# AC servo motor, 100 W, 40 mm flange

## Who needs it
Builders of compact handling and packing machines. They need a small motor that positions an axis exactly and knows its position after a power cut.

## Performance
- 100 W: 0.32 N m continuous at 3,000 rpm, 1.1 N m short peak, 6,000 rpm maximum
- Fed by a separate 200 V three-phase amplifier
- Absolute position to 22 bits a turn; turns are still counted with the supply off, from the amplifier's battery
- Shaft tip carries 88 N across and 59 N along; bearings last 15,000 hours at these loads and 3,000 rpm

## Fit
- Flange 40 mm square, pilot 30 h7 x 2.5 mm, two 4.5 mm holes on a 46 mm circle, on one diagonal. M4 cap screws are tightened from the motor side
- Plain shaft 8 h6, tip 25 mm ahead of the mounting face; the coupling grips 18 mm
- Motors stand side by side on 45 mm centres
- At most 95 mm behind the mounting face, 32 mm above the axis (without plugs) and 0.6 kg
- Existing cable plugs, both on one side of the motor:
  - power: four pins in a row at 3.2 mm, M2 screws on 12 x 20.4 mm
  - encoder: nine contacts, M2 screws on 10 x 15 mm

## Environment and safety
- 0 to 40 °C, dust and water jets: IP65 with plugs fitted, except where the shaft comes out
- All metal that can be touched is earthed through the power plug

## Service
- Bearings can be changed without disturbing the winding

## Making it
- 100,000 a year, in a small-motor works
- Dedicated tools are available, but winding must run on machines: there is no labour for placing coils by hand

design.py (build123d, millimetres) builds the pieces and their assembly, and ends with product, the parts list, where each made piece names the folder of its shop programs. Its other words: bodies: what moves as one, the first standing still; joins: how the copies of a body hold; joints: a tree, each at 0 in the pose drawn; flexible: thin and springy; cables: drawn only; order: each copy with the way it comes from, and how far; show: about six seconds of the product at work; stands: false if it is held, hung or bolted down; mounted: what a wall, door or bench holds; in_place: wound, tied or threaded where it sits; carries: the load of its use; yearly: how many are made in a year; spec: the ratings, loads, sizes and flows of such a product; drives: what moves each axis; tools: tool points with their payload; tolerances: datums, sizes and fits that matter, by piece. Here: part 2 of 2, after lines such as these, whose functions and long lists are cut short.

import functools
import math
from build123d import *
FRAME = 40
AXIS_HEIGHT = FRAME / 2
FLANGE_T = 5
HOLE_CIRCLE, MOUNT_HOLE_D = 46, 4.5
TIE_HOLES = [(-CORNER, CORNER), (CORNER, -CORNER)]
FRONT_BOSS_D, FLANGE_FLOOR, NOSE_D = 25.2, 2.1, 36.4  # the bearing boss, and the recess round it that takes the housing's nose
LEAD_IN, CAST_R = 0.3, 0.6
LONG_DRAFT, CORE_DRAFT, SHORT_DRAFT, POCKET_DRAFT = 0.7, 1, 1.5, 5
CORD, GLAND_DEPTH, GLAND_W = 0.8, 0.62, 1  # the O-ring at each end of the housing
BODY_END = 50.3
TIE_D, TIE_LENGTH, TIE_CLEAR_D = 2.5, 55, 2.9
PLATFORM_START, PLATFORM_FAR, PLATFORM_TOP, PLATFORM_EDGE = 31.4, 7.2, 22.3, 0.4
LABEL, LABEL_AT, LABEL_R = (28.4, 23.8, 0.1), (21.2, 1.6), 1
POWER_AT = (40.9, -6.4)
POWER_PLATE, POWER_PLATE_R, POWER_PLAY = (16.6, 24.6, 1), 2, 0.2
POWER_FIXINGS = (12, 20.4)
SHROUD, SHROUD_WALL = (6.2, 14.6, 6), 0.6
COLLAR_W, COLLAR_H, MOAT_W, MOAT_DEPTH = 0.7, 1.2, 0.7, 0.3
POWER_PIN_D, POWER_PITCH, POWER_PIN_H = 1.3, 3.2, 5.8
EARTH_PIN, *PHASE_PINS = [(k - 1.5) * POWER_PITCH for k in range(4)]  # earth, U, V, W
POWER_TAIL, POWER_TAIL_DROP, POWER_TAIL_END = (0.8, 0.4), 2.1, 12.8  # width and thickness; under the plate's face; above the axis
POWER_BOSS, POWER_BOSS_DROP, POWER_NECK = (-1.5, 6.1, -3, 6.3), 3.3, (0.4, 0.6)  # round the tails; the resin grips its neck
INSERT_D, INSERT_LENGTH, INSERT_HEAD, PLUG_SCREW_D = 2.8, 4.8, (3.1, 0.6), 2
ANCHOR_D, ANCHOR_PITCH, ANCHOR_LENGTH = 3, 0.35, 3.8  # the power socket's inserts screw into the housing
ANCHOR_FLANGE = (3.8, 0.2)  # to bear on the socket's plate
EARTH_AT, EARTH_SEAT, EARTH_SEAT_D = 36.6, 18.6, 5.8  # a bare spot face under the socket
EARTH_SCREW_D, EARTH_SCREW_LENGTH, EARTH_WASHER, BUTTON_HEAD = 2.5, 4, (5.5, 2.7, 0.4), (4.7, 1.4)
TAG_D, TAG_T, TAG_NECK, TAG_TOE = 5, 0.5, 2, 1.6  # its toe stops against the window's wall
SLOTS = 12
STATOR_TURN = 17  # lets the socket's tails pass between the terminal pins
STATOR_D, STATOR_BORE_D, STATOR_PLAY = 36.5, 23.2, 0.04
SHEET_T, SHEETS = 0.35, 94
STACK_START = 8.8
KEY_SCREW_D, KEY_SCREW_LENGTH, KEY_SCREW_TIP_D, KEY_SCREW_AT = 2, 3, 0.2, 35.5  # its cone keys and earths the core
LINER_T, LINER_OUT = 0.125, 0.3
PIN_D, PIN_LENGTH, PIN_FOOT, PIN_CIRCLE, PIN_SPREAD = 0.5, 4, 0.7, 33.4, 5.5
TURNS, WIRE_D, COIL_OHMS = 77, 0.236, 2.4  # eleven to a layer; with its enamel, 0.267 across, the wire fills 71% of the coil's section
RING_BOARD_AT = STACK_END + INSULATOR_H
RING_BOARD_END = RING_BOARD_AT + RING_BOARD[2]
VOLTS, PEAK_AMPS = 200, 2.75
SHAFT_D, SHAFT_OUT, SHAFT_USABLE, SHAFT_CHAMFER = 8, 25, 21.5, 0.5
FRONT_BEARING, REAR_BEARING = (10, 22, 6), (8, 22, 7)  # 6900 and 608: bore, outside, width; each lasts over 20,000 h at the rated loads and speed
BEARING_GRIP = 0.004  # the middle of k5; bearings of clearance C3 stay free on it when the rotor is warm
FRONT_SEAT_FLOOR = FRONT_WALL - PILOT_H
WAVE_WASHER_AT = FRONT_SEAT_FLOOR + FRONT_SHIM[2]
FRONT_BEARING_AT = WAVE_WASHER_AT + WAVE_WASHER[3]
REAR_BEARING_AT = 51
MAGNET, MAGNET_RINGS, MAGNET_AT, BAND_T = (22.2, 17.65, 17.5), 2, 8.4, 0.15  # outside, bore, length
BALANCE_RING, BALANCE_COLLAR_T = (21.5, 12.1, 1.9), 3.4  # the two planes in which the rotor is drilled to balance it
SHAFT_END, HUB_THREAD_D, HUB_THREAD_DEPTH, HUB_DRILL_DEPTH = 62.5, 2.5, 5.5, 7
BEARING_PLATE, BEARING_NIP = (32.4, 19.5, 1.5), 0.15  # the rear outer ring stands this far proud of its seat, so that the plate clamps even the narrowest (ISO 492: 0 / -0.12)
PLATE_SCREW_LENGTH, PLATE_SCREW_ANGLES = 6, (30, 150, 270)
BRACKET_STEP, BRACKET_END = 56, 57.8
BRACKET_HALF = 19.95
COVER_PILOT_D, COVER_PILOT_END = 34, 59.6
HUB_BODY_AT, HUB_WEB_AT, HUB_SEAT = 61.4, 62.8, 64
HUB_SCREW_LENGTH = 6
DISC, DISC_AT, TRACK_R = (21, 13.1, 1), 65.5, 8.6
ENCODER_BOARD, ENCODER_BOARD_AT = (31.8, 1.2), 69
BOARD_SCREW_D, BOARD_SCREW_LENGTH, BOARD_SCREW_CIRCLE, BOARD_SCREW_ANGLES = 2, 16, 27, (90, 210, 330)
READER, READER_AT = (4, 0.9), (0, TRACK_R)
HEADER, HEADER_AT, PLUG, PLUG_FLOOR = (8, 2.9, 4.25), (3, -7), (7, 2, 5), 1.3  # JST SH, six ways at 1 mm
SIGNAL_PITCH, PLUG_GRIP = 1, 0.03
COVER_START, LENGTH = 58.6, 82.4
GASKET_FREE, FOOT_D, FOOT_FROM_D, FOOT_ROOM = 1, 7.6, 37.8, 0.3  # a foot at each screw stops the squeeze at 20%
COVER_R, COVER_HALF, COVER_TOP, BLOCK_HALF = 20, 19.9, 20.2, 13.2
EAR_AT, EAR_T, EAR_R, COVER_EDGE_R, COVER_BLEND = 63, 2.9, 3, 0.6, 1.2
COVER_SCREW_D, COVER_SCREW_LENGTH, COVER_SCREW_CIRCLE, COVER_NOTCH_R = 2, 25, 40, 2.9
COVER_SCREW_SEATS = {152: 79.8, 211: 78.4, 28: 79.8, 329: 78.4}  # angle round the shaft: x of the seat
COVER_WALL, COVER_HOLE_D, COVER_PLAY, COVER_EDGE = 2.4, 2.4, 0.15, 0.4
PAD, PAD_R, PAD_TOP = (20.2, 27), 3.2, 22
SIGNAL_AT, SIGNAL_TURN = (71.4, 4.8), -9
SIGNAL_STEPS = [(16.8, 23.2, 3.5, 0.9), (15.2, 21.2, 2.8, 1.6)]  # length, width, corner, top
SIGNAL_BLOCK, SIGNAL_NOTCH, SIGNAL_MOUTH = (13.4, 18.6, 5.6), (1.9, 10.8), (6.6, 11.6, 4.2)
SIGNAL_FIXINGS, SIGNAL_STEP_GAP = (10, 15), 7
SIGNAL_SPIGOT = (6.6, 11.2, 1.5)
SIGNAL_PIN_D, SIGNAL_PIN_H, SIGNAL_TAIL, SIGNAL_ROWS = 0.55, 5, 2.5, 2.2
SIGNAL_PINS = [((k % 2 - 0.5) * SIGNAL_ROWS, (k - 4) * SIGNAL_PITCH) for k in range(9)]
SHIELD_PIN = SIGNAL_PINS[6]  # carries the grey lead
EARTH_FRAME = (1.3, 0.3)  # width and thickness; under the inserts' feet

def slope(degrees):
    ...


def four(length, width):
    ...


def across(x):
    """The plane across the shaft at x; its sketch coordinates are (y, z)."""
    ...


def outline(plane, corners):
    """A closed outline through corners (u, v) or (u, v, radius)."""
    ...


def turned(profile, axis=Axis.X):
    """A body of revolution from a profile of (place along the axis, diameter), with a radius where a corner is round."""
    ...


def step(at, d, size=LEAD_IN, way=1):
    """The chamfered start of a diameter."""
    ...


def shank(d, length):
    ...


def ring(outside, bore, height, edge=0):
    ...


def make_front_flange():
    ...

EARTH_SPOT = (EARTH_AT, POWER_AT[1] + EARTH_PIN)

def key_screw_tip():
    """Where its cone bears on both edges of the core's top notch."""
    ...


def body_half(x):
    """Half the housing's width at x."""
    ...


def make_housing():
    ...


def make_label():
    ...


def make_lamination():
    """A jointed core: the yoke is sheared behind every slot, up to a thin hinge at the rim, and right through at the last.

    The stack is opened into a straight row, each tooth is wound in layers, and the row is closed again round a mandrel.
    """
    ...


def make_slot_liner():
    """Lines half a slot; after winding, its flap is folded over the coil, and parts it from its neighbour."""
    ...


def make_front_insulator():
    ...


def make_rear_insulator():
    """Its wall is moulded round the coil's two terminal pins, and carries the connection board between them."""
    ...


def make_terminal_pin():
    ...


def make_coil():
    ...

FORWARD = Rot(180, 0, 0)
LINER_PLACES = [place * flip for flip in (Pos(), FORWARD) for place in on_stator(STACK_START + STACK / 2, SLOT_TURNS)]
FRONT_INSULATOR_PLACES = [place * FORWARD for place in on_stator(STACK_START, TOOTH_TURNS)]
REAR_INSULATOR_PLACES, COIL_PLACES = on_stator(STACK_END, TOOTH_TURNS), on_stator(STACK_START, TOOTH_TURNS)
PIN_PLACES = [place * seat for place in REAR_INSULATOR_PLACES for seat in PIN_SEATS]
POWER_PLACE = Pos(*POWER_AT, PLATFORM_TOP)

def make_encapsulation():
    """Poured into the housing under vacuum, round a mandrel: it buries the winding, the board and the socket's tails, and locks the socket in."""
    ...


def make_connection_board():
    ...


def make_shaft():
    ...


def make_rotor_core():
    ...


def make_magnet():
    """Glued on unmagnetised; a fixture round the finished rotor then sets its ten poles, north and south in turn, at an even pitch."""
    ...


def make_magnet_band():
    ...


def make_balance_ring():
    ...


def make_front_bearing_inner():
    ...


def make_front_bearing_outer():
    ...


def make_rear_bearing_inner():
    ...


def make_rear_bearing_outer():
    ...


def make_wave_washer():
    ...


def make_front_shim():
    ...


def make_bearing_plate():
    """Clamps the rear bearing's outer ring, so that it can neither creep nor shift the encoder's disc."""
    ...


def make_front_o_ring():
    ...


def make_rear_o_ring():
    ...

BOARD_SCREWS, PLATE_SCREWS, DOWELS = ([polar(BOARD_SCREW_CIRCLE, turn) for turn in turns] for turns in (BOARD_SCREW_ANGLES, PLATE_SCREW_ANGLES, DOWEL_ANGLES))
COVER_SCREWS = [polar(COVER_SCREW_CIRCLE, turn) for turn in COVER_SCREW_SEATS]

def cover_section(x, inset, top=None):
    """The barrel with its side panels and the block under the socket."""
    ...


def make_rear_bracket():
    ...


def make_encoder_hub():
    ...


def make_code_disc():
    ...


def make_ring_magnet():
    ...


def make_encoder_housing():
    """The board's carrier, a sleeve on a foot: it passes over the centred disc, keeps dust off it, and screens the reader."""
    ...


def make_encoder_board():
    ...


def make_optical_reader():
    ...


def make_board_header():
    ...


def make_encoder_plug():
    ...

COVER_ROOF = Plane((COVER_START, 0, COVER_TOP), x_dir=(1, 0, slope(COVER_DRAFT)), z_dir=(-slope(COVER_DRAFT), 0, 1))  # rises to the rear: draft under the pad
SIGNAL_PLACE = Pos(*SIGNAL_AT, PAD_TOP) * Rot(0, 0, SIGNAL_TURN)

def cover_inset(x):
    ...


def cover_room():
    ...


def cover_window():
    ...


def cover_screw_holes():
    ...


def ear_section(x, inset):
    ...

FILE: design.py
def cover_ear():
    with BuildPart() as ear:
        loft([ear_section(EAR_AT, 0), ear_section(EAR_AT + EAR_T, 0.1)], ruled=True)
        fillet(ear.faces().sort_by(Axis.X)[0].edges().filter_by(GeomType.CIRCLE), COVER_EDGE_R)  # it runs on along the top and the side
    return ear.part


def screw_notch(y, z, seat):
    """Room for a cover screw's head, open to the side."""
    sections = []
    for x in (seat, LENGTH):
        radius = COVER_NOTCH_R + (x - seat) * slope(SHORT_DRAFT)
        with BuildSketch(across(x)) as section:
            with Locations((y + math.copysign(3, y), z)):
                SlotCenterToCenter(6, 2 * radius)
        sections.append(section.sketch)
    with BuildPart() as notch:
        loft(sections, ruled=True)
    return notch.part


@functools.cache
def socket_pad():
    with BuildPart() as pad:
        with BuildSketch(Plane((*SIGNAL_AT, PAD_TOP))):
            RectangleRounded(*PAD, PAD_R)
        extrude(amount=COVER_TOP - PAD_TOP, taper=-2 * SHORT_DRAFT)
        fillet(pad.edges().group_by(Axis.Z)[-1], COVER_EDGE_R)
        split(bisect_by=COVER_ROOF, keep=Keep.TOP)
    return pad.part


def joint_outline():
    """Where cover and bracket face each other."""
    return across(0).to_local_coords(cover_section(0, 0.1, BRACKET_HALF - 0.2))


def foot_spots(room):
    with BuildSketch() as spots:
        with Locations(*COVER_SCREWS):
            Circle(FOOT_D / 2 + room)
        Circle(FOOT_FROM_D / 2 - room, mode=Mode.SUBTRACT)
    return spots.sketch


@functools.cache
def make_encoder_cover():
    with BuildPart() as cover:
        loft([cover_section(x, cover_inset(x)) for x in (COVER_START, LENGTH)], ruled=True)
        add(cover_ear())
        split(bisect_by=COVER_ROOF, keep=Keep.BOTTOM)
        chamfer(cover.faces().sort_by(Axis.X)[-1].edges(), COVER_EDGE)
        add(socket_pad())
        with BuildSketch(across(BRACKET_END)):
            add(joint_outline())
            add(foot_spots(0), mode=Mode.INTERSECT)
        extrude(amount=COVER_START - BRACKET_END)
        add([screw_notch(*spot, seat) for spot, seat in zip(COVER_SCREWS, COVER_SCREW_SEATS.values())], mode=Mode.SUBTRACT)
        add([cover_room(), cover_window(), *cover_screw_holes()], mode=Mode.SUBTRACT)
    return cover.part


def make_cover_gasket():
    with BuildPart() as gasket:
        with BuildSketch(across(-GASKET_FREE / 2)):
            add(joint_outline())
            Circle(COVER_PILOT_D / 2, mode=Mode.SUBTRACT)
            add(foot_spots(FOOT_ROOM), mode=Mode.SUBTRACT)  # the seal passes inside the screws
        extrude(amount=GASKET_FREE)
    return gasket.part


# ---- Sockets: each has its origin level with the top of the platform or pad that carries it


def power_pin(foot):
    with BuildPart() as pin:
        with BuildSketch(Plane.XY.offset(foot)):
            Circle(POWER_PIN_D / 2)
        extrude(amount=POWER_PIN_H - foot)
        fillet(pin.edges().sort_by(Axis.Z)[-1], POWER_PIN_D * 0.45)
    return pin.part


@functools.cache
def make_power_contact():
    """Its flat tail runs to the rear and bends down, to lie on a pad of the connection board."""
    (width, sheet), top = POWER_TAIL, -POWER_TAIL_DROP
    leg, end = RING_BOARD_END - POWER_AT[0], POWER_TAIL_END - PLATFORM_TOP
    with BuildPart() as contact:
        add(power_pin(top - sheet))
        extrude(outline(Plane.XZ, [(0, top), (0, top - sheet), (leg, top - sheet, sheet), (leg, end + sheet), (leg + 0.75 * sheet, end), (leg + sheet, end), (leg + sheet, top, 2 * sheet)]),
                amount=width / 2, both=True)
    return contact.part


@functools.cache
def make_earth_tag():
    """The earth pin on its own tag, with its origin under the screw: one piece of metal from the plug to the housing."""
    reach, rise = POWER_AT[0] - EARTH_AT, PLATFORM_TOP - EARTH_SEAT
    with BuildPart() as tag:
        with BuildSketch():
            Circle(TAG_D / 2)
            Rectangle(reach, TAG_NECK, align=(Align.MIN, Align.CENTER))
            with Locations((reach, (TAG_NECK / 2 - TAG_TOE) / 2)):
                Rectangle(TAG_NECK, TAG_NECK / 2 + TAG_TOE)
            Circle(EARTH_WASHER[1] / 2, mode=Mode.SUBTRACT)
        extrude(amount=TAG_T)
        add(Pos(reach, 0, rise) * power_pin(TAG_T - rise))
    return tag.part


def make_earth_washer():
    """DIN 6798 A, drawn pressed flat."""
    outside, bore, sheet = EARTH_WASHER
    with BuildPart() as washer:
        add(ring(*EARTH_WASHER))
        with PolarLocations(outside / 2, 9):
            Box((outside - bore) / 2, sheet, 2 * sheet, mode=Mode.SUBTRACT)
    return washer.part


def earth_screw_room():
    washer, head = TAG_T + EARTH_WASHER[2], TAG_T + EARTH_WASHER[2] + BUTTON_HEAD[1]
    return Pos(*EARTH_SPOT, EARTH_SEAT) * turned([(0, 0), (0, EARTH_WASHER[1]), (TAG_T, EARTH_WASHER[1]), (TAG_T, EARTH_WASHER[0]), (washer, EARTH_WASHER[0]), (washer, BUTTON_HEAD[0]),
                                                  (head, BUTTON_HEAD[0]), (head, 0)], Axis.Z)


@functools.cache
def make_power_socket():
    (length, width, height), (x0, x1, y0, y1), (inset, neck_h), plate_t = SHROUD, POWER_BOSS, POWER_NECK, POWER_PLATE[2]
    with BuildPart() as socket:
        with BuildSketch():
            RectangleRounded(*POWER_PLATE[:2], POWER_PLATE_R)
            with Locations(*four(*POWER_FIXINGS)):
                Circle(ANCHOR_D / 2 + 0.05, mode=Mode.SUBTRACT)
        extrude(amount=-plate_t)
        with BuildSketch():
            for grow, mode in ((COLLAR_W + MOAT_W, Mode.ADD), (COLLAR_W, Mode.SUBTRACT)):
                RectangleRounded(length + 2 * grow, width + 2 * grow, 0.7 + grow, mode=mode)
        extrude(amount=-MOAT_DEPTH, mode=Mode.SUBTRACT)
        for top, bottom, less in ((plate_t, plate_t + neck_h, inset), (plate_t + neck_h, POWER_BOSS_DROP, 0)):
            with BuildSketch(Plane(((x0 + x1) / 2, (y0 + y1) / 2, -top))):
                RectangleRounded(x1 - x0 - 2 * less, y1 - y0 - 2 * less, 0.8 - less)
            extrude(amount=top - bottom)
        with BuildSketch():
            RectangleRounded(length, width, 0.7)
            RectangleRounded(length - 2 * SHROUD_WALL, width - 2 * SHROUD_WALL, 0.3, mode=Mode.SUBTRACT)
            with Locations(*[(length / 2 - SHROUD_WALL, y) for y in (-POWER_PITCH, POWER_PITCH)]):
                Rectangle(1.2, 0.8)  # keys for the plug
        extrude(amount=height)
        add([Pos(0, y) * make_power_contact() for y in PHASE_PINS], mode=Mode.SUBTRACT)
        add(Pos(0, EARTH_PIN) * turned([(-plate_t, 0), *step(-plate_t, POWER_PIN_D + 0.04, -LEAD_IN, -1), (0, POWER_PIN_D + 0.04), (0, 0)], Axis.Z), mode=Mode.SUBTRACT)
    return socket.part


def make_shroud_seal():
    with BuildPart() as seal:
        with BuildSketch():
            RectangleRounded(SHROUD[0] + 2 * COLLAR_W, SHROUD[1] + 2 * COLLAR_W, 0.7 + COLLAR_W)
        extrude(amount=COLLAR_H)
        fillet(seal.edges().group_by(Axis.Z)[-1], COLLAR_W * 0.8)
        with BuildSketch():
            RectangleRounded(*SHROUD[:2], 0.7)
        extrude(amount=COLLAR_H, mode=Mode.SUBTRACT)
    return seal.part


def make_power_insert():
    """Driven in by its inner thread, it clamps the socket on its seat. It takes the plug's M2 screw, so a pull on the cable goes straight into the housing."""
    (flange_d, flange_t), (_, head_h), floor = ANCHOR_FLANGE, INSERT_HEAD, 0.4 - ANCHOR_LENGTH
    with BuildPart() as insert:
        add(turned([*shank(ANCHOR_D, ANCHOR_LENGTH), (0, flange_d), (flange_t, flange_d), (head_h, INSERT_D), (head_h, PLUG_SCREW_D), (floor, PLUG_SCREW_D), (floor, 0)], Axis.Z))
    return insert.part


def make_socket_insert():
    """Moulded in, closed at its foot, and tapped M2 for the plug's screws."""
    (head_d, head_h), floor = INSERT_HEAD, 0.4 - INSERT_LENGTH
    with BuildPart() as insert:
        add(turned([*shank(INSERT_D, INSERT_LENGTH), (0, head_d), (head_h, head_d), (head_h, PLUG_SCREW_D), (floor, PLUG_SCREW_D), (floor, 0)], Axis.Z))
        fillet(insert.edges().group_by(Axis.Z)[-1].sort_by(SortBy.RADIUS)[-1], 0.45)
    return insert.part


def make_signal_contact():
    with BuildPart() as contact:
        with Locations((0, 0, -SIGNAL_TAIL)):
            Cylinder(SIGNAL_PIN_D / 2, SIGNAL_PIN_H + SIGNAL_TAIL, align=(Align.CENTER, Align.CENTER, Align.MIN))
        chamfer(contact.edges().sort_by(Axis.Z)[-1], SIGNAL_PIN_D / 4)
    return contact.part


def make_earth_frame():
    """Moulded in under the encoder socket's four inserts, it joins them to the shield's contact."""
    (width, sheet), (length, breadth), (x, y) = EARTH_FRAME, SIGNAL_FIXINGS, SHIELD_PIN
    with BuildPart() as frame:
        with BuildSketch(Plane.XY.offset(SIGNAL_BLOCK[2] - INSERT_LENGTH)):
            Rectangle(length + width, breadth + width)
            Rectangle(length - width, breadth - width, mode=Mode.SUBTRACT)
            with Locations((x + width / 2, y)):
                Rectangle(length / 2 + x + width / 2, width, align=(Align.MAX, Align.CENTER))
            with Locations((x, y)):
                Circle(SIGNAL_PIN_D / 2, mode=Mode.SUBTRACT)
        extrude(amount=-sheet)
    return frame.part


def make_encoder_socket():
    length, width, top = SIGNAL_BLOCK
    with BuildPart() as socket:
        for step_length, step_width, corner, step_top in SIGNAL_STEPS:
            with BuildSketch():
                RectangleRounded(step_length, step_width, corner)
            extrude(amount=step_top)
            fillet(socket.edges().group_by(Axis.Z)[-1], 0.4)
        with BuildSketch():
            Rectangle(SIGNAL_STEPS[0][0], SIGNAL_STEP_GAP)
            Rectangle(SIGNAL_STEPS[1][0], SIGNAL_STEP_GAP, mode=Mode.SUBTRACT)
        extrude(amount=top, mode=Mode.SUBTRACT)  # a break in the lower step, front and rear
        with BuildSketch():
            RectangleRounded(length, width, 1.6)
            with Locations((-length / 2, 0), (length / 2, 0)):
                Rectangle(2 * SIGNAL_NOTCH[0], SIGNAL_NOTCH[1], mode=Mode.SUBTRACT)
        extrude(amount=top)
        with BuildSketch():
            RectangleRounded(*SIGNAL_SPIGOT[:2], 1)
        extrude(amount=-SIGNAL_SPIGOT[2])
        with BuildSketch(Plane.XY.offset(top)):
            RectangleRounded(*SIGNAL_MOUTH[:2], 0.6)
        extrude(amount=-SIGNAL_MOUTH[2], mode=Mode.SUBTRACT)
        with Locations(*[(x, y, top) for x, y in four(*SIGNAL_FIXINGS)]):
            Hole(INSERT_D / 2, INSERT_LENGTH)
        with Locations(*SIGNAL_PINS):
            Hole(SIGNAL_PIN_D / 2)
        add(make_earth_frame(), mode=Mode.SUBTRACT)
    return socket.part


# ---- Screws


def cap_screw(length):
    """ISO 4762 M2.5."""
    with BuildPart() as screw:
        add(turned([*shank(2.5, length), (0, 4.5), (2.25, 4.5), (2.5, 4.1), (2.5, 0)], Axis.Z))
        with BuildSketch(Plane.XY.offset(2.5)):
            RegularPolygon(1, 6, major_radius=False)
        extrude(amount=-1.4, mode=Mode.SUBTRACT)
    return screw.part


def pan_screw(d, length):
    """ISO 7045, DIN 7985."""
    height = 0.8 * d
    with BuildPart() as screw:
        add(turned([*shank(d, length), (0, 2 * d), (height, 2 * d), (height, 0)], Axis.Z))
        fillet(screw.edges().sort_by(Axis.Z)[-1], height / 2)
        with BuildSketch(Plane.XY.offset(height)):
            Rectangle(d, d / 5)
            Rectangle(d / 5, d)
        extrude(amount=-0.6 * height, mode=Mode.SUBTRACT)
    return screw.part


def make_key_screw():
    """ISO 4027, with its origin at the tip."""
    with BuildPart() as screw:
        add(turned([(0, 0), (0, KEY_SCREW_TIP_D), ((KEY_SCREW_D - KEY_SCREW_TIP_D) / 2, KEY_SCREW_D), *step(KEY_SCREW_LENGTH, KEY_SCREW_D, 0.2, -1)[::-1], (KEY_SCREW_LENGTH, 0)], Axis.Z))
        with BuildSketch(Plane.XY.offset(KEY_SCREW_LENGTH)):
            RegularPolygon(0.45, 6, major_radius=False)
        extrude(amount=-0.8, mode=Mode.SUBTRACT)
    return screw.part


def make_tie_screw():
    return cap_screw(TIE_LENGTH)


def make_hub_screw():
    return cap_screw(HUB_SCREW_LENGTH)


def make_cover_screw():
    return pan_screw(COVER_SCREW_D, COVER_SCREW_LENGTH)


def make_board_screw():
    return pan_screw(BOARD_SCREW_D, BOARD_SCREW_LENGTH)


def make_plate_screw():
    return pan_screw(BOARD_SCREW_D, PLATE_SCREW_LENGTH)


def make_earth_screw():
    """ISO 7380 M2.5."""
    head_d, head_h = BUTTON_HEAD
    with BuildPart() as screw:
        add(turned([*shank(EARTH_SCREW_D, EARTH_SCREW_LENGTH), (0, head_d), (head_h, head_d), (head_h, 0)], Axis.Z))
        fillet(screw.edges().sort_by(Axis.Z)[-1], 0.85 * head_h)
        with BuildSketch(Plane.XY.offset(head_h)):
            RegularPolygon(0.75, 6, major_radius=False)
        extrude(amount=-0.9, mode=Mode.SUBTRACT)
    return screw.part


# ---- Assembly

MOTOR = Pos(0, 0, AXIS_HEIGHT)
POWER, SIGNAL, EARTH = MOTOR * POWER_PLACE, MOTOR * SIGNAL_PLACE, MOTOR * Pos(*EARTH_SPOT, EARTH_SEAT)
ENCODER_BOARD_END = ENCODER_BOARD_AT + ENCODER_BOARD[1]
PLATE_AT = REAR_BEARING_AT - BEARING_PLATE[2]


def along(x, spot=(0, 0), turn=0):
    """Places a piece with its Z along the shaft at x, at (y, z) from the axis, turned about its Z."""
    return MOTOR * across(x).location * Pos(*spot) * Rot(0, 0, turn)


def on_side(turn):
    x, z = LABEL_AT
    return MOTOR * Rot(turn, 0, 0) * Pos(x, -body_half(x), z) * Rot(0, 0, -LONG_DRAFT) * Rot(90, 0, 0)


if __name__ == "__main__":
    label, lamination, coil, magnet = make_label(), make_lamination(), make_coil(), make_magnet()
    power_insert, signal_insert, signal_contact = make_power_insert(), make_socket_insert(), make_signal_contact()
    tie_screw, plate_screw, board_screw, cover_screw = make_tie_screw(), make_plate_screw(), make_board_screw(), make_cover_screw()
    assembly = Compound(children=[
        MOTOR * make_housing(),  # Housing-1
        MOTOR * make_front_flange(),  # Front flange-1
        MOTOR * make_rear_bracket(),  # Rear bracket-1
        *[along(BRACKET_STEP, spot) * tie_screw for spot in TIE_HOLES],  # Tie screw
        along(FLANGE_T - GLAND_DEPTH / 2) * make_front_o_ring(),  # Front O-ring-1
        along(BODY_END - GLAND_DEPTH / 2) * make_rear_o_ring(),  # Rear O-ring-1
        *[on_side(turn) * label for turn in (0, 180)],  # Label
        *[along(STACK_START + k * SHEET_T, turn=STATOR_TURN) * lamination for k in range(SHEETS)],  # Stator lamination
        *[MOTOR * place * make_slot_liner() for place in LINER_PLACES],  # Slot liner
        *[MOTOR * place * make_front_insulator() for place in FRONT_INSULATOR_PLACES],  # Front insulator
        *[MOTOR * place * make_rear_insulator() for place in REAR_INSULATOR_PLACES],  # Rear insulator
        *[MOTOR * place * make_terminal_pin() for place in PIN_PLACES],  # Terminal pin
        *[MOTOR * place * coil for place in COIL_PLACES],  # Stator coil
        MOTOR * make_encapsulation(),  # Encapsulation-1
        along(RING_BOARD_AT) * make_connection_board(),  # Connection board-1
        MOTOR * Pos(*key_screw_tip()) * make_key_screw(),  # Key screw-1
        MOTOR * make_shaft(),  # Shaft-1
        MOTOR * make_rotor_core(),  # Rotor core-1
        *[along(MAGNET_AT + k * MAGNET[2]) * magnet for k in range(MAGNET_RINGS)],  # Rotor magnet
        along(MAGNET_AT - BALANCE_RING[2]) * make_balance_ring(),  # Balance ring-1
        along(MAGNET_AT) * make_magnet_band(),  # Magnet band-1
        along(FRONT_SEAT_FLOOR) * make_front_shim(),  # Front shim-1
        along(WAVE_WASHER_AT) * make_wave_washer(),  # Wave washer-1
        along(FRONT_BEARING_AT) * make_front_bearing_inner(),  # Front bearing inner-1
        along(FRONT_BEARING_AT) * make_front_bearing_outer(),  # Front bearing outer-1
        along(REAR_BEARING_AT) * make_rear_bearing_inner(),  # Rear bearing inner-1
        along(REAR_BEARING_AT) * make_rear_bearing_outer(),  # Rear bearing outer-1
        along(PLATE_AT) * make_bearing_plate(),  # Bearing plate-1
        *[along(PLATE_AT, spot) * FORWARD * plate_screw for spot in PLATE_SCREWS],  # Plate screw
        EARTH * make_earth_tag(),  # Earth tag-1
        EARTH * Pos(0, 0, TAG_T) * make_earth_washer(),  # Earth washer-1
        EARTH * Pos(0, 0, TAG_T + EARTH_WASHER[2]) * make_earth_screw(),  # Earth screw-1
        MOTOR * make_encoder_hub(),  # Encoder hub-1
        along(HUB_SEAT) * make_hub_screw(),  # Hub screw-1
        along(DISC_AT) * make_code_disc(),  # Code disc-1
        along(HUB_SEAT) * make_ring_magnet(),  # Turn-count magnet-1
        MOTOR * make_encoder_housing(),  # Encoder housing-1
        along(ENCODER_BOARD_AT) * make_encoder_board(),  # Encoder board-1
        along(ENCODER_BOARD_AT, READER_AT) * make_optical_reader(),  # Optical reader-1
        along(ENCODER_BOARD_END, HEADER_AT) * make_board_header(),  # Board header-1
        along(ENCODER_BOARD_END + PLUG_FLOOR, HEADER_AT) * make_encoder_plug(),  # Encoder plug-1
        *[along(ENCODER_BOARD_END, spot) * board_screw for spot in BOARD_SCREWS],  # Board screw
        MOTOR * Pos((BRACKET_END + COVER_START) / 2, 0) * make_cover_gasket(),  # Cover gasket-1
        MOTOR * make_encoder_cover(),  # Encoder cover-1
        *[along(seat, spot) * cover_screw for spot, seat in zip(COVER_SCREWS, COVER_SCREW_SEATS.values())],  # Cover screw
        POWER * make_power_socket(),  # Power socket-1
        *[POWER * Pos(0, y) * make_power_contact() for y in PHASE_PINS],  # Power contact
        POWER * make_shroud_seal(),  # Shroud seal-1
        SIGNAL * make_encoder_socket(),  # Encoder socket-1
        SIGNAL * make_earth_frame(),  # Earth frame-1
        *[SIGNAL * Pos(*spot) * signal_contact for spot in SIGNAL_PINS],  # Signal contact
        *[POWER * Pos(*spot) * power_insert for spot in four(*POWER_FIXINGS)],  # Power socket insert
        *[SIGNAL * Pos(*spot, SIGNAL_BLOCK[2]) * signal_insert for spot in four(*SIGNAL_FIXINGS)],  # Encoder socket insert
    ])


def named(piece, count):
    return [f"{piece}-{k + 1}" for k in range(count)]


def point(x, y, z):
    return [round(x, 2), round(y, 2), round(AXIS_HEIGHT + z, 2)]


def cable(d, finish, *stations):
    return {"d": d, "finish": finish, "through": [["stator", point(*at), list(way)] for at, way in stations]}


def signal_lead(way, finish):
    """From a tail of the encoder socket, down the rear of the cover in a bow that lets the cover stand off for plugging, into the plug."""
    x, y, z = (SIGNAL_PLACE * Pos(*SIGNAL_PINS[way + 1], -SIGNAL_TAIL)).position
    plug_x, plug_y, bend = ENCODER_BOARD_END + PLUG_FLOOR + PLUG[2], HEADER_AT[0] + (way - 2.5) * SIGNAL_PITCH, SIGNAL_BEND
    return cable(SIGNAL_LEAD_D, finish, ((x, y, z), DOWN), ((x + bend, y, z - bend), REARWARD), ((plug_x, y, z - bend), REARWARD), ((plug_x + bend, y, z - 2 * bend), DOWN),
                 ((plug_x + bend, SIGNAL_BOW[0] + way * SIGNAL_PITCH, SIGNAL_BOW[1]), DOWN), ((plug_x + bend, plug_y, HEADER_AT[1] + bend), DOWN), ((plug_x, plug_y, HEADER_AT[1]), AHEAD))


REARWARD, AHEAD, UP, DOWN = (1, 0, 0), (-1, 0, 0), (0, 0, 1), (0, 0, -1)
SIGNAL_LEAD_D, SIGNAL_BEND = 0.55, 2.1  # AWG 32
SIGNAL_BOW = (-11, 5)
LAMINATIONS, LINERS, COILS, PINS = named("Stator lamination", SHEETS), named("Slot liner", 2 * SLOTS), named("Stator coil", SLOTS), named("Terminal pin", 2 * SLOTS)
FRONT_INSULATORS, REAR_INSULATORS = named("Front insulator", SLOTS), named("Rear insulator", SLOTS)
MAGNETS, CONTACTS = named("Rotor magnet", MAGNET_RINGS), named("Power contact", len(PHASE_PINS))
POTTED = [*LINERS, *COILS, *FRONT_INSULATORS, *REAR_INSULATORS, LAMINATIONS[0], LAMINATIONS[-1], "Connection board-1", "Power socket-1", "Housing-1"]
POWER_SOCKET = "servo power socket, 3 bent pins (U, V, W) and a way for the earth pin, 250 V 3 A, IP65, with its seal"
SIGNAL_SOCKET = "servo encoder socket, 9 pins, 30 V 1 A, IP65, with its four inserts joined to the shield's pin"
FRONT_BEARING_TYPE, REAR_BEARING_TYPE = (f"BEARING {size} ZZ C3, deep-groove ball bearing, shielded and greased" for size in (6900, 608))
LOCKED_SCREWS = {"Front flange-1": named("Tie screw", 2), "Housing-1": ["Key screw-1", *named("Power socket insert", 4)], "Shaft-1": ["Hub screw-1"],
                 "Rear bracket-1": [*named("Plate screw", 3), *named("Board screw", 3), *named("Cover screw", 4)]}


def plug_thread(length):
    return {"male": False, "d": PLUG_SCREW_D, "pitch": 0.4, "from": [0, 0, INSERT_HEAD[1]], "to": [0, 0, 0.4 - length]}


product = {
    "name": "AC servo motor 100 W, 40 mm flange",
    "yearly": 100000,
    "pieces": {
        "Housing": {"folder": "housing", "material": "aluminium A380", "finish": "#3d3c40 paint"},
        "Front flange": {"folder": "front_flange", "material": "aluminium A380", "finish": "aluminium"},
        "Rear bracket": {"folder": "rear_bracket", "material": "aluminium A380", "finish": "#343338 paint"},
        "Stator lamination": {"folder": "lamination", "material": "electrical steel M270-35A", "finish": "steel"},
        "Front insulator": {"folder": "front_insulator", "material": "PPS-GF40", "finish": "#d9cfae plastic"},
        "Rear insulator": {"folder": "rear_insulator", "material": "PPS-GF40", "finish": "#d9cfae plastic"},
        "Connection board": {"folder": "connection_board", "material": "FR4", "finish": "green"},
        "Shaft": {"folder": "shaft", "material": "steel C45", "finish": "bright steel"},
        "Rotor core": {"folder": "rotor_core", "material": "steel C45", "finish": "steel"},
        "Balance ring": {"folder": "balance_ring", "material": "brass C260", "finish": "brass"},
        "Bearing plate": {"folder": "bearing_plate", "material": "steel DC01", "finish": "zinc steel"},
        "Encoder hub": {"folder": "encoder_hub", "material": "stainless steel 303", "finish": "stainless steel"},
        "Encoder housing": {"folder": "encoder_housing", "material": "aluminium A380", "finish": "aluminium"},
        "Encoder board": {"folder": "encoder_board", "material": "FR4", "finish": "green"},
        "Encoder cover": {"folder": "encoder_cover", "material": "PBT-GF30 V0", "finish": "#3a393e plastic"},
        "Cover gasket": {"folder": "cover_gasket", "material": "rubber NBR", "finish": "black rubber"},
        "Label": {"folder": "label", "material": "PET", "finish": "white plastic", "flexible": True},
        # The inserter cuts and creases the liners from the reel
        "Slot liner": {"bought": f"slot insulation, polyester film {LINER_T} mm, class 130", "material": "PET", "finish": "white plastic", "grams": 0.06, "flexible": True},
        "Stator coil": {"bought": f"enamelled copper wire {WIRE_D} mm, grade 1, class 180, {TURNS} turns, {COIL_OHMS} ohm", "material": "copper", "finish": "copper", "grams": 2.45},
        "Terminal pin": {"bought": f"coil terminal pin {PIN_D} x {PIN_LENGTH}, tinned", "material": "phosphor bronze", "finish": "tinned", "grams": 0.007},
        "Encapsulation": {"bought": "epoxy potting resin, alumina filled, class 155, 15 kV/mm", "material": "epoxy resin", "finish": "#b98a3e plastic", "grams": 11.4},
        "Rotor magnet": {"bought": "ring magnet NdFeB N42SH, {} x {} x {}, radially oriented, unmagnetised".format(*MAGNET), "material": "neodymium magnet", "finish": "nickel", "grams": 18.8},
        "Magnet band": {"bought": "glass-fibre banding tape with epoxy", "material": "glass fibre", "finish": "clear", "grams": 0.7},
        "Front bearing inner": {"bought": FRONT_BEARING_TYPE, "material": "steel"},
        "Front bearing outer": {"bought": FRONT_BEARING_TYPE, "material": "steel"},
        "Rear bearing inner": {"bought": REAR_BEARING_TYPE, "material": "steel"},
        "Rear bearing outer": {"bought": REAR_BEARING_TYPE, "material": "steel"},
        "Wave washer": {"bought": "wave spring washer for bearing 608, 21.6 x 17.8 x 0.3, 30 N", "material": "spring steel", "finish": "bright steel", "grams": 0.277, "flexible": True},
        "Front shim": {"bought": "bearing shim 18 x 22 x 0.2", "material": "spring steel", "finish": "bright steel", "grams": 0.19},
        "Front O-ring": {"bought": f"ORING {int(NOSE_D)}x{CORD}", "material": "rubber NBR"},  # both are stretched a little onto their spigots
        "Rear O-ring": {"bought": f"ORING {int(STATOR_D)}x{CORD}", "material": "rubber NBR"},
        "Earth tag": {"bought": "earth pin 1.3 on an M2.5 screw tag, supplied loose with the power socket", "material": "brass C260", "finish": "gold", "grams": 0.2},
        "Earth washer": {"bought": "serrated lock washer DIN 6798 A M2.5, captive on its screw", "material": "spring steel", "finish": "zinc steel", "grams": 0.045},
        "Code disc": {"bought": "reflective code disc 21 x 13.1 x 1, chrome on glass, 1024 lines and absolute track", "material": "glass", "finish": "chrome", "grams": 0.53},
        "Turn-count magnet": {"bought": "ring magnet 10 x 5 x 3, magnetised across, neodymium N35SH", "material": "neodymium magnet", "finish": "nickel", "grams": 1.33},
        "Optical reader": {"bought": "reflective absolute encoder chip with LED, 22 bit, SPI, 5 V 25 mA, QFN 4 x 4", "material": "epoxy", "finish": "black plastic", "grams": 0.05},
        "Board header": {"bought": "JST SH header BM06B-SRSS-TB, 6 ways, 50 V 1 A", "material": "PA6", "finish": "#e8e2d0 plastic", "grams": 0.1},
        "Encoder plug": {"bought": "JST SH plug SHR-06V-S-B with crimp contacts, keyed", "material": "PBT-GF30", "finish": "white plastic", "grams": 0.15},
        "Power socket": {"bought": POWER_SOCKET, "material": "PBT-GF30 V0", "finish": "#1c1c1e plastic", "grams": 1},

        "Power contact": {"bought": POWER_SOCKET, "material": "brass C260", "finish": "gold", "grams": 0.12},
        "Shroud seal": {"bought": POWER_SOCKET, "material": "rubber NBR", "finish": "black rubber", "grams": 0.04},
        "Encoder socket": {"bought": SIGNAL_SOCKET, "material": "PBT-GF30 V0", "finish": "#333237 plastic", "grams": 1.5},
        "Signal contact": {"bought": SIGNAL_SOCKET, "material": "phosphor bronze", "finish": "gold", "grams": 0.015},
        "Encoder socket insert": {"bought": SIGNAL_SOCKET, "material": "brass C360", "finish": "nickel", "grams": 0.15, "threads": [plug_thread(INSERT_LENGTH)]},
        "Earth frame": {"bought": SIGNAL_SOCKET, "material": "brass C260", "finish": "brass", "grams": 0.18},
        "Power socket insert": {"bought": f"flanged screw-in insert, M{ANCHOR_D} x {ANCHOR_PITCH} outside, M2 inside, closed end, supplied with the power socket",
                                "material": "stainless steel 303", "finish": "stainless steel", "grams": 0.15,
                                "threads": [plug_thread(ANCHOR_LENGTH), {"male": True, "d": ANCHOR_D, "pitch": ANCHOR_PITCH, "from": [0, 0, 0], "to": [0, 0, -ANCHOR_LENGTH]}]},
        "Tie screw": {"bought": f"ISO4762 M{TIE_D}x{TIE_LENGTH}", "finish": "zinc steel"},
        "Key screw": {"bought": f"cone-point set screw ISO 4027 M{KEY_SCREW_D} x {KEY_SCREW_LENGTH}", "material": "steel", "finish": "zinc steel", "grams": 0.05,
                      "threads": [{"male": True, "d": KEY_SCREW_D, "pitch": 0.4, "from": [0, 0, KEY_SCREW_LENGTH], "to": [0, 0, (KEY_SCREW_D - KEY_SCREW_TIP_D) / 2]}]},
        "Hub screw": {"bought": f"ISO4762 M{HUB_THREAD_D}x{HUB_SCREW_LENGTH}", "finish": "stainless steel"},
        "Cover screw": {"bought": f"pan head screw DIN 7985 M{COVER_SCREW_D} x {COVER_SCREW_LENGTH}, cross recess", "material": "steel", "finish": "nickel", "grams": 0.65,
                        "threads": [{"male": True, "d": COVER_SCREW_D, "pitch": 0.4, "from": [0, 0, 0], "to": [0, 0, -COVER_SCREW_LENGTH]}]},
        "Board screw": {"bought": f"ISO7045 M{BOARD_SCREW_D}x{BOARD_SCREW_LENGTH}"},
        "Plate screw": {"bought": f"ISO7045 M{BOARD_SCREW_D}x{PLATE_SCREW_LENGTH}"},
        "Earth screw": {"bought": f"ISO7380 M{EARTH_SCREW_D}x{EARTH_SCREW_LENGTH}", "finish": "zinc steel"},
    },
    "bodies": {
        "stator": ["Housing-1"],
        "rotor": ["Shaft-1", "Rotor core-1", *MAGNETS, "Magnet band-1", "Balance ring-1", "Front bearing inner-1", "Rear bearing inner-1",
                  "Encoder hub-1", "Hub screw-1", "Code disc-1", "Turn-count magnet-1"],
    },
    "joins": [
        *[[a, b, "glue"] for a, b in zip(LAMINATIONS, LAMINATIONS[1:])],  # baked bonding varnish
        *[[sheet, "Housing-1", "glue"] for sheet in LAMINATIONS],  # retaining compound
        *[[copy, "Encapsulation-1", "glue"] for copy in POTTED],
        *[[REAR_INSULATORS[k // 2], pin, "overmould"] for k, pin in enumerate(PINS)],
        *[[pin, COILS[k // 2], "solder"] for k, pin in enumerate(PINS)],
        *[[copy, "Connection board-1", "solder"] for copy in (*PINS, *CONTACTS)],
        ["Rotor core-1", "Shaft-1", "press"],
        *[[magnet, "Rotor core-1", "glue"] for magnet in MAGNETS],  # elastic, neutral-curing silicone adhesive, baked at 150 C in a centring sleeve: the warm core can't burst the rings
        *[[magnet, "Magnet band-1", "glue"] for magnet in MAGNETS],
        ["Balance ring-1", "Rotor core-1", "glue"],
        ["Front bearing inner-1", "Shaft-1", "press"],
        ["Rear bearing inner-1", "Shaft-1", "press"],
        ["Code disc-1", "Encoder hub-1", "glue"],
        ["Turn-count magnet-1", "Encoder hub-1", "glue"],
        ["Optical reader-1", "Encoder board-1", "solder"],
        ["Board header-1", "Encoder board-1", "solder"],
        ["Encoder plug-1", "Board header-1", "press"],  # its friction lock
        ["Encoder socket-1", "Encoder cover-1", "weld"],  # ultrasonic
        *[[screw, piece, "glue"] for piece, screws in LOCKED_SCREWS.items() for screw in screws],  # thread locker that a driver can still undo
        *[[label, "Housing-1", "glue"] for label in named("Label", 2)],
    ],
    "joints": [{"name": "shaft", "type": "hinge", "on": "stator", "moves": "rotor", "at": point(0, 0, 0), "axis": REARWARD}],
    # Direct drive. 4 coils of 77 turns a phase on 10 poles give 0.42 N m/A when hot: 0.32 N m at 0.8 A, and 1.1 N m at 2.75 A.
    "drives": [{"joint": "shaft", "by": [COILS[0], MAGNETS[0]], "rated": 0.32, "peak": 1.1, "speed": 6000 * 6, "brake": False}],
    "tools": [{"on": "Shaft-1", "at": point(-SHAFT_OUT, 0, 0), "payload_kg": 9}],
    "carries": [{"on": ["Shaft-1"], "newtons": 88}],
    "tolerances": {"Shaft": {"features": [{"at": [round(at + width / 2, 2), (bore + BEARING_GRIP) / 2, 0], "size": "js5"}  # k5 on the bearing's bore
                                          for at, (bore, _, width) in ((FRONT_BEARING_AT, FRONT_BEARING), (REAR_BEARING_AT, REAR_BEARING))]}},
    "stands": False,
    "mounted": ["Front flange-1"],
    # Rails, all from the separate amplifier, which also holds the overcurrent trip and the stop circuit (safe torque off, dynamic brake):
    #   U, V, W: 200 V three-phase, 0.8 A rated, 2.75 A peak; the socket's bent pins, connection board, terminal pins, twelve coils in star. All of it is potted.
    #   Earth: the pin's own tag, screwed dry onto a bare face of the housing; the tie screws and bare spigots bond flange and bracket, the key screw the core.
    #   5 V, 60 mA, and 0 V: encoder socket, plug, encoder board (transceiver, optical reader and its own 3.3 V regulator).
    #   Battery, 3.6 V, 10 uA at rest and 25 uA at 6,000 rpm: the same way; it feeds only the sleeping controller and the two latches that wake it to count turns.
    #   MR, MRR: the RS-485 pair. Shield, the grey lead: through one board screw to the rear bracket and the encoder housing; it also earths the encoder socket's inserts.
    "cables": [signal_lead(way, f"{colour} plastic") for way, colour in enumerate(("red", "black", "blue", "white", "orange", "grey"))],
    "order": [
        *[{"group": f"pinned insulator {k + 1}", "steps": [{"put": PINS[2 * k:2 * k + 2]}, {"put": [cap], "from": AHEAD, "travel": 5}]} for k, cap in enumerate(REAR_INSULATORS)],
        {"group": "stator", "steps": [
            {"put": LAMINATIONS[:1]},
            *[{"put": [sheet], "from": REARWARD, "travel": 5} for sheet in LAMINATIONS[1:]],
            {"put": LINERS[:SLOTS], "from": REARWARD, "travel": 40},
            {"put": LINERS[SLOTS:], "from": REARWARD, "travel": 40},
            {"put": FRONT_INSULATORS, "from": AHEAD, "travel": 10},
            *[{"put": [f"@pinned insulator {k + 1}"], "from": REARWARD, "travel": 10} for k in range(SLOTS)],
            {"put": COILS, "in_place": "wound"},  # with the core opened; it is then closed, and its last joint is tacked by laser
            {"put": ["Connection board-1"], "from": REARWARD, "travel": 10},
        ]},
        {"group": "power socket", "steps": [{"put": ["Power socket-1", *CONTACTS, "Shroud seal-1"]}]},
        {"group": "earth screw", "steps": [{"put": ["Earth screw-1"]}, {"put": ["Earth washer-1"], "from": DOWN, "travel": 6}]},
        {"group": "rotor", "steps": [
            {"put": ["Shaft-1"]},
            {"put": ["Rotor core-1"], "from": AHEAD, "travel": 75},
            *[{"put": [magnet], "from": AHEAD, "travel": 75} for magnet in MAGNETS[::-1]],
            {"put": ["Balance ring-1"], "from": AHEAD, "travel": 35},
            {"put": ["Magnet band-1"], "in_place": "wound"},  # the rotor is then balanced to G2.5 in its ring and its collar, and magnetised
            {"put": ["Front bearing inner-1", "Front bearing outer-1"], "from": AHEAD, "travel": 35},
        ]},
        {"group": "rear end", "steps": [
            {"put": ["Rear bracket-1"]},
            {"put": ["Rear bearing inner-1", "Rear bearing outer-1"], "from": AHEAD, "travel": 12},
            {"put": ["Bearing plate-1"], "from": AHEAD, "travel": 8},
            {"put": named("Plate screw", 3), "from": AHEAD, "travel": 12},
            {"put": ["Rear O-ring-1"], "from": AHEAD, "travel": 5},
            {"put": ["@rotor"], "from": AHEAD, "travel": 18},
        ]},
        {"group": "front end", "steps": [
            {"put": ["Front flange-1"]},
            {"put": ["Front shim-1"], "from": REARWARD, "travel": 10},
            {"put": ["Wave washer-1"], "from": REARWARD, "travel": 10},
        ]},
        {"group": "board", "steps": [
            {"put": ["Encoder board-1"]},
            {"put": ["Optical reader-1"], "from": AHEAD, "travel": 5},
            {"put": ["Board header-1"], "from": REARWARD, "travel": 5},
        ]},
        {"group": "cover", "steps": [
            {"put": ["Encoder cover-1"]},
            {"put": ["Encoder socket-1", "Earth frame-1", *named("Signal contact", len(SIGNAL_PINS)), *named("Encoder socket insert", 4)], "from": UP, "travel": 8},
        ]},
        {"put": ["Housing-1"]},
        {"put": ["@stator"], "from": REARWARD, "travel": 48},
        {"put": ["Key screw-1"], "from": UP, "travel": 8},
        {"put": ["Earth tag-1"], "from": UP, "travel": 8},
        {"put": ["@earth screw"], "from": UP, "travel": 14},
        {"put": ["@power socket"], "from": UP, "travel": 16},  # on a bead of the resin; its three tails are soldered through the housing's open rear
        {"put": named("Power socket insert", 4), "from": UP, "travel": 12},
        {"put": ["Encapsulation-1"], "in_place": "poured"},
        {"put": ["Front O-ring-1"], "from": AHEAD, "travel": 5},
        {"put": ["@front end"], "from": AHEAD, "travel": 10},
        {"put": ["@rear end"], "from": REARWARD, "travel": 80},  # with the shaft held between centres
        {"put": named("Tie screw", 2), "from": REARWARD, "travel": 62},
        {"put": ["Encoder hub-1"], "from": REARWARD, "travel": 15},
        {"put": ["Hub screw-1"], "from": REARWARD, "travel": 15},
        # The disc's rim is free all round: it is nudged under a camera until its tracks run true on the turning shaft, and fixed by UV light.
        {"put": ["Turn-count magnet-1", "Code disc-1"], "from": REARWARD, "travel": 10},
        {"put": ["Encoder housing-1"], "from": REARWARD, "travel": 12},
        {"put": ["@board"], "from": REARWARD, "travel": 8},
        {"put": named("Board screw", 3), "from": REARWARD, "travel": 22},  # a run against a master encoder then stores the pole angle and the error that is left
        {"put": ["Cover gasket-1"], "from": REARWARD, "travel": 20},
        {"put": ["Encoder plug-1"], "from": REARWARD, "travel": 6},
        {"put": ["@cover"], "from": REARWARD, "travel": 22},
        {"put": named("Cover screw", 4), "from": REARWARD, "travel": 30},
        {"put": ["Label-1"], "from": [0, -1, 0], "travel": 5},
        {"put": ["Label-2"], "from": [0, 1, 0], "travel": 5},
    ],
    "show": [{"move": {"shaft": 90}, "seconds": 0.6}, {"move": {"shaft": 180}, "seconds": 0.6}, {"move": {"shaft": 270}, "seconds": 0.6},
             {"move": {"shaft": 1440}, "seconds": 2.4, "steady": True}, {"move": {"shaft": 0}, "seconds": 1.8}],
    "spec": {
        "size": [SHAFT_OUT + LENGTH, FRAME, None], "grams": 540, "volts": VOLTS, "watts": 100,
        "ip": 65,  # with both plugs fitted, and not at the shaft, which has only a narrow gap
        "mates": [["Front flange-1", f"PCD {HOLE_CIRCLE}"]],
        "loads": [{"on": "Shaft-1", "newtons": 88, "way": DOWN, "at": point(-SHAFT_OUT, 0, 0)}, {"on": "Shaft-1", "newtons": 59, "way": REARWARD, "at": point(-SHAFT_OUT, 0, 0)},
                  {"joint": "shaft", "newton_metres": 1.1}],
    },
}
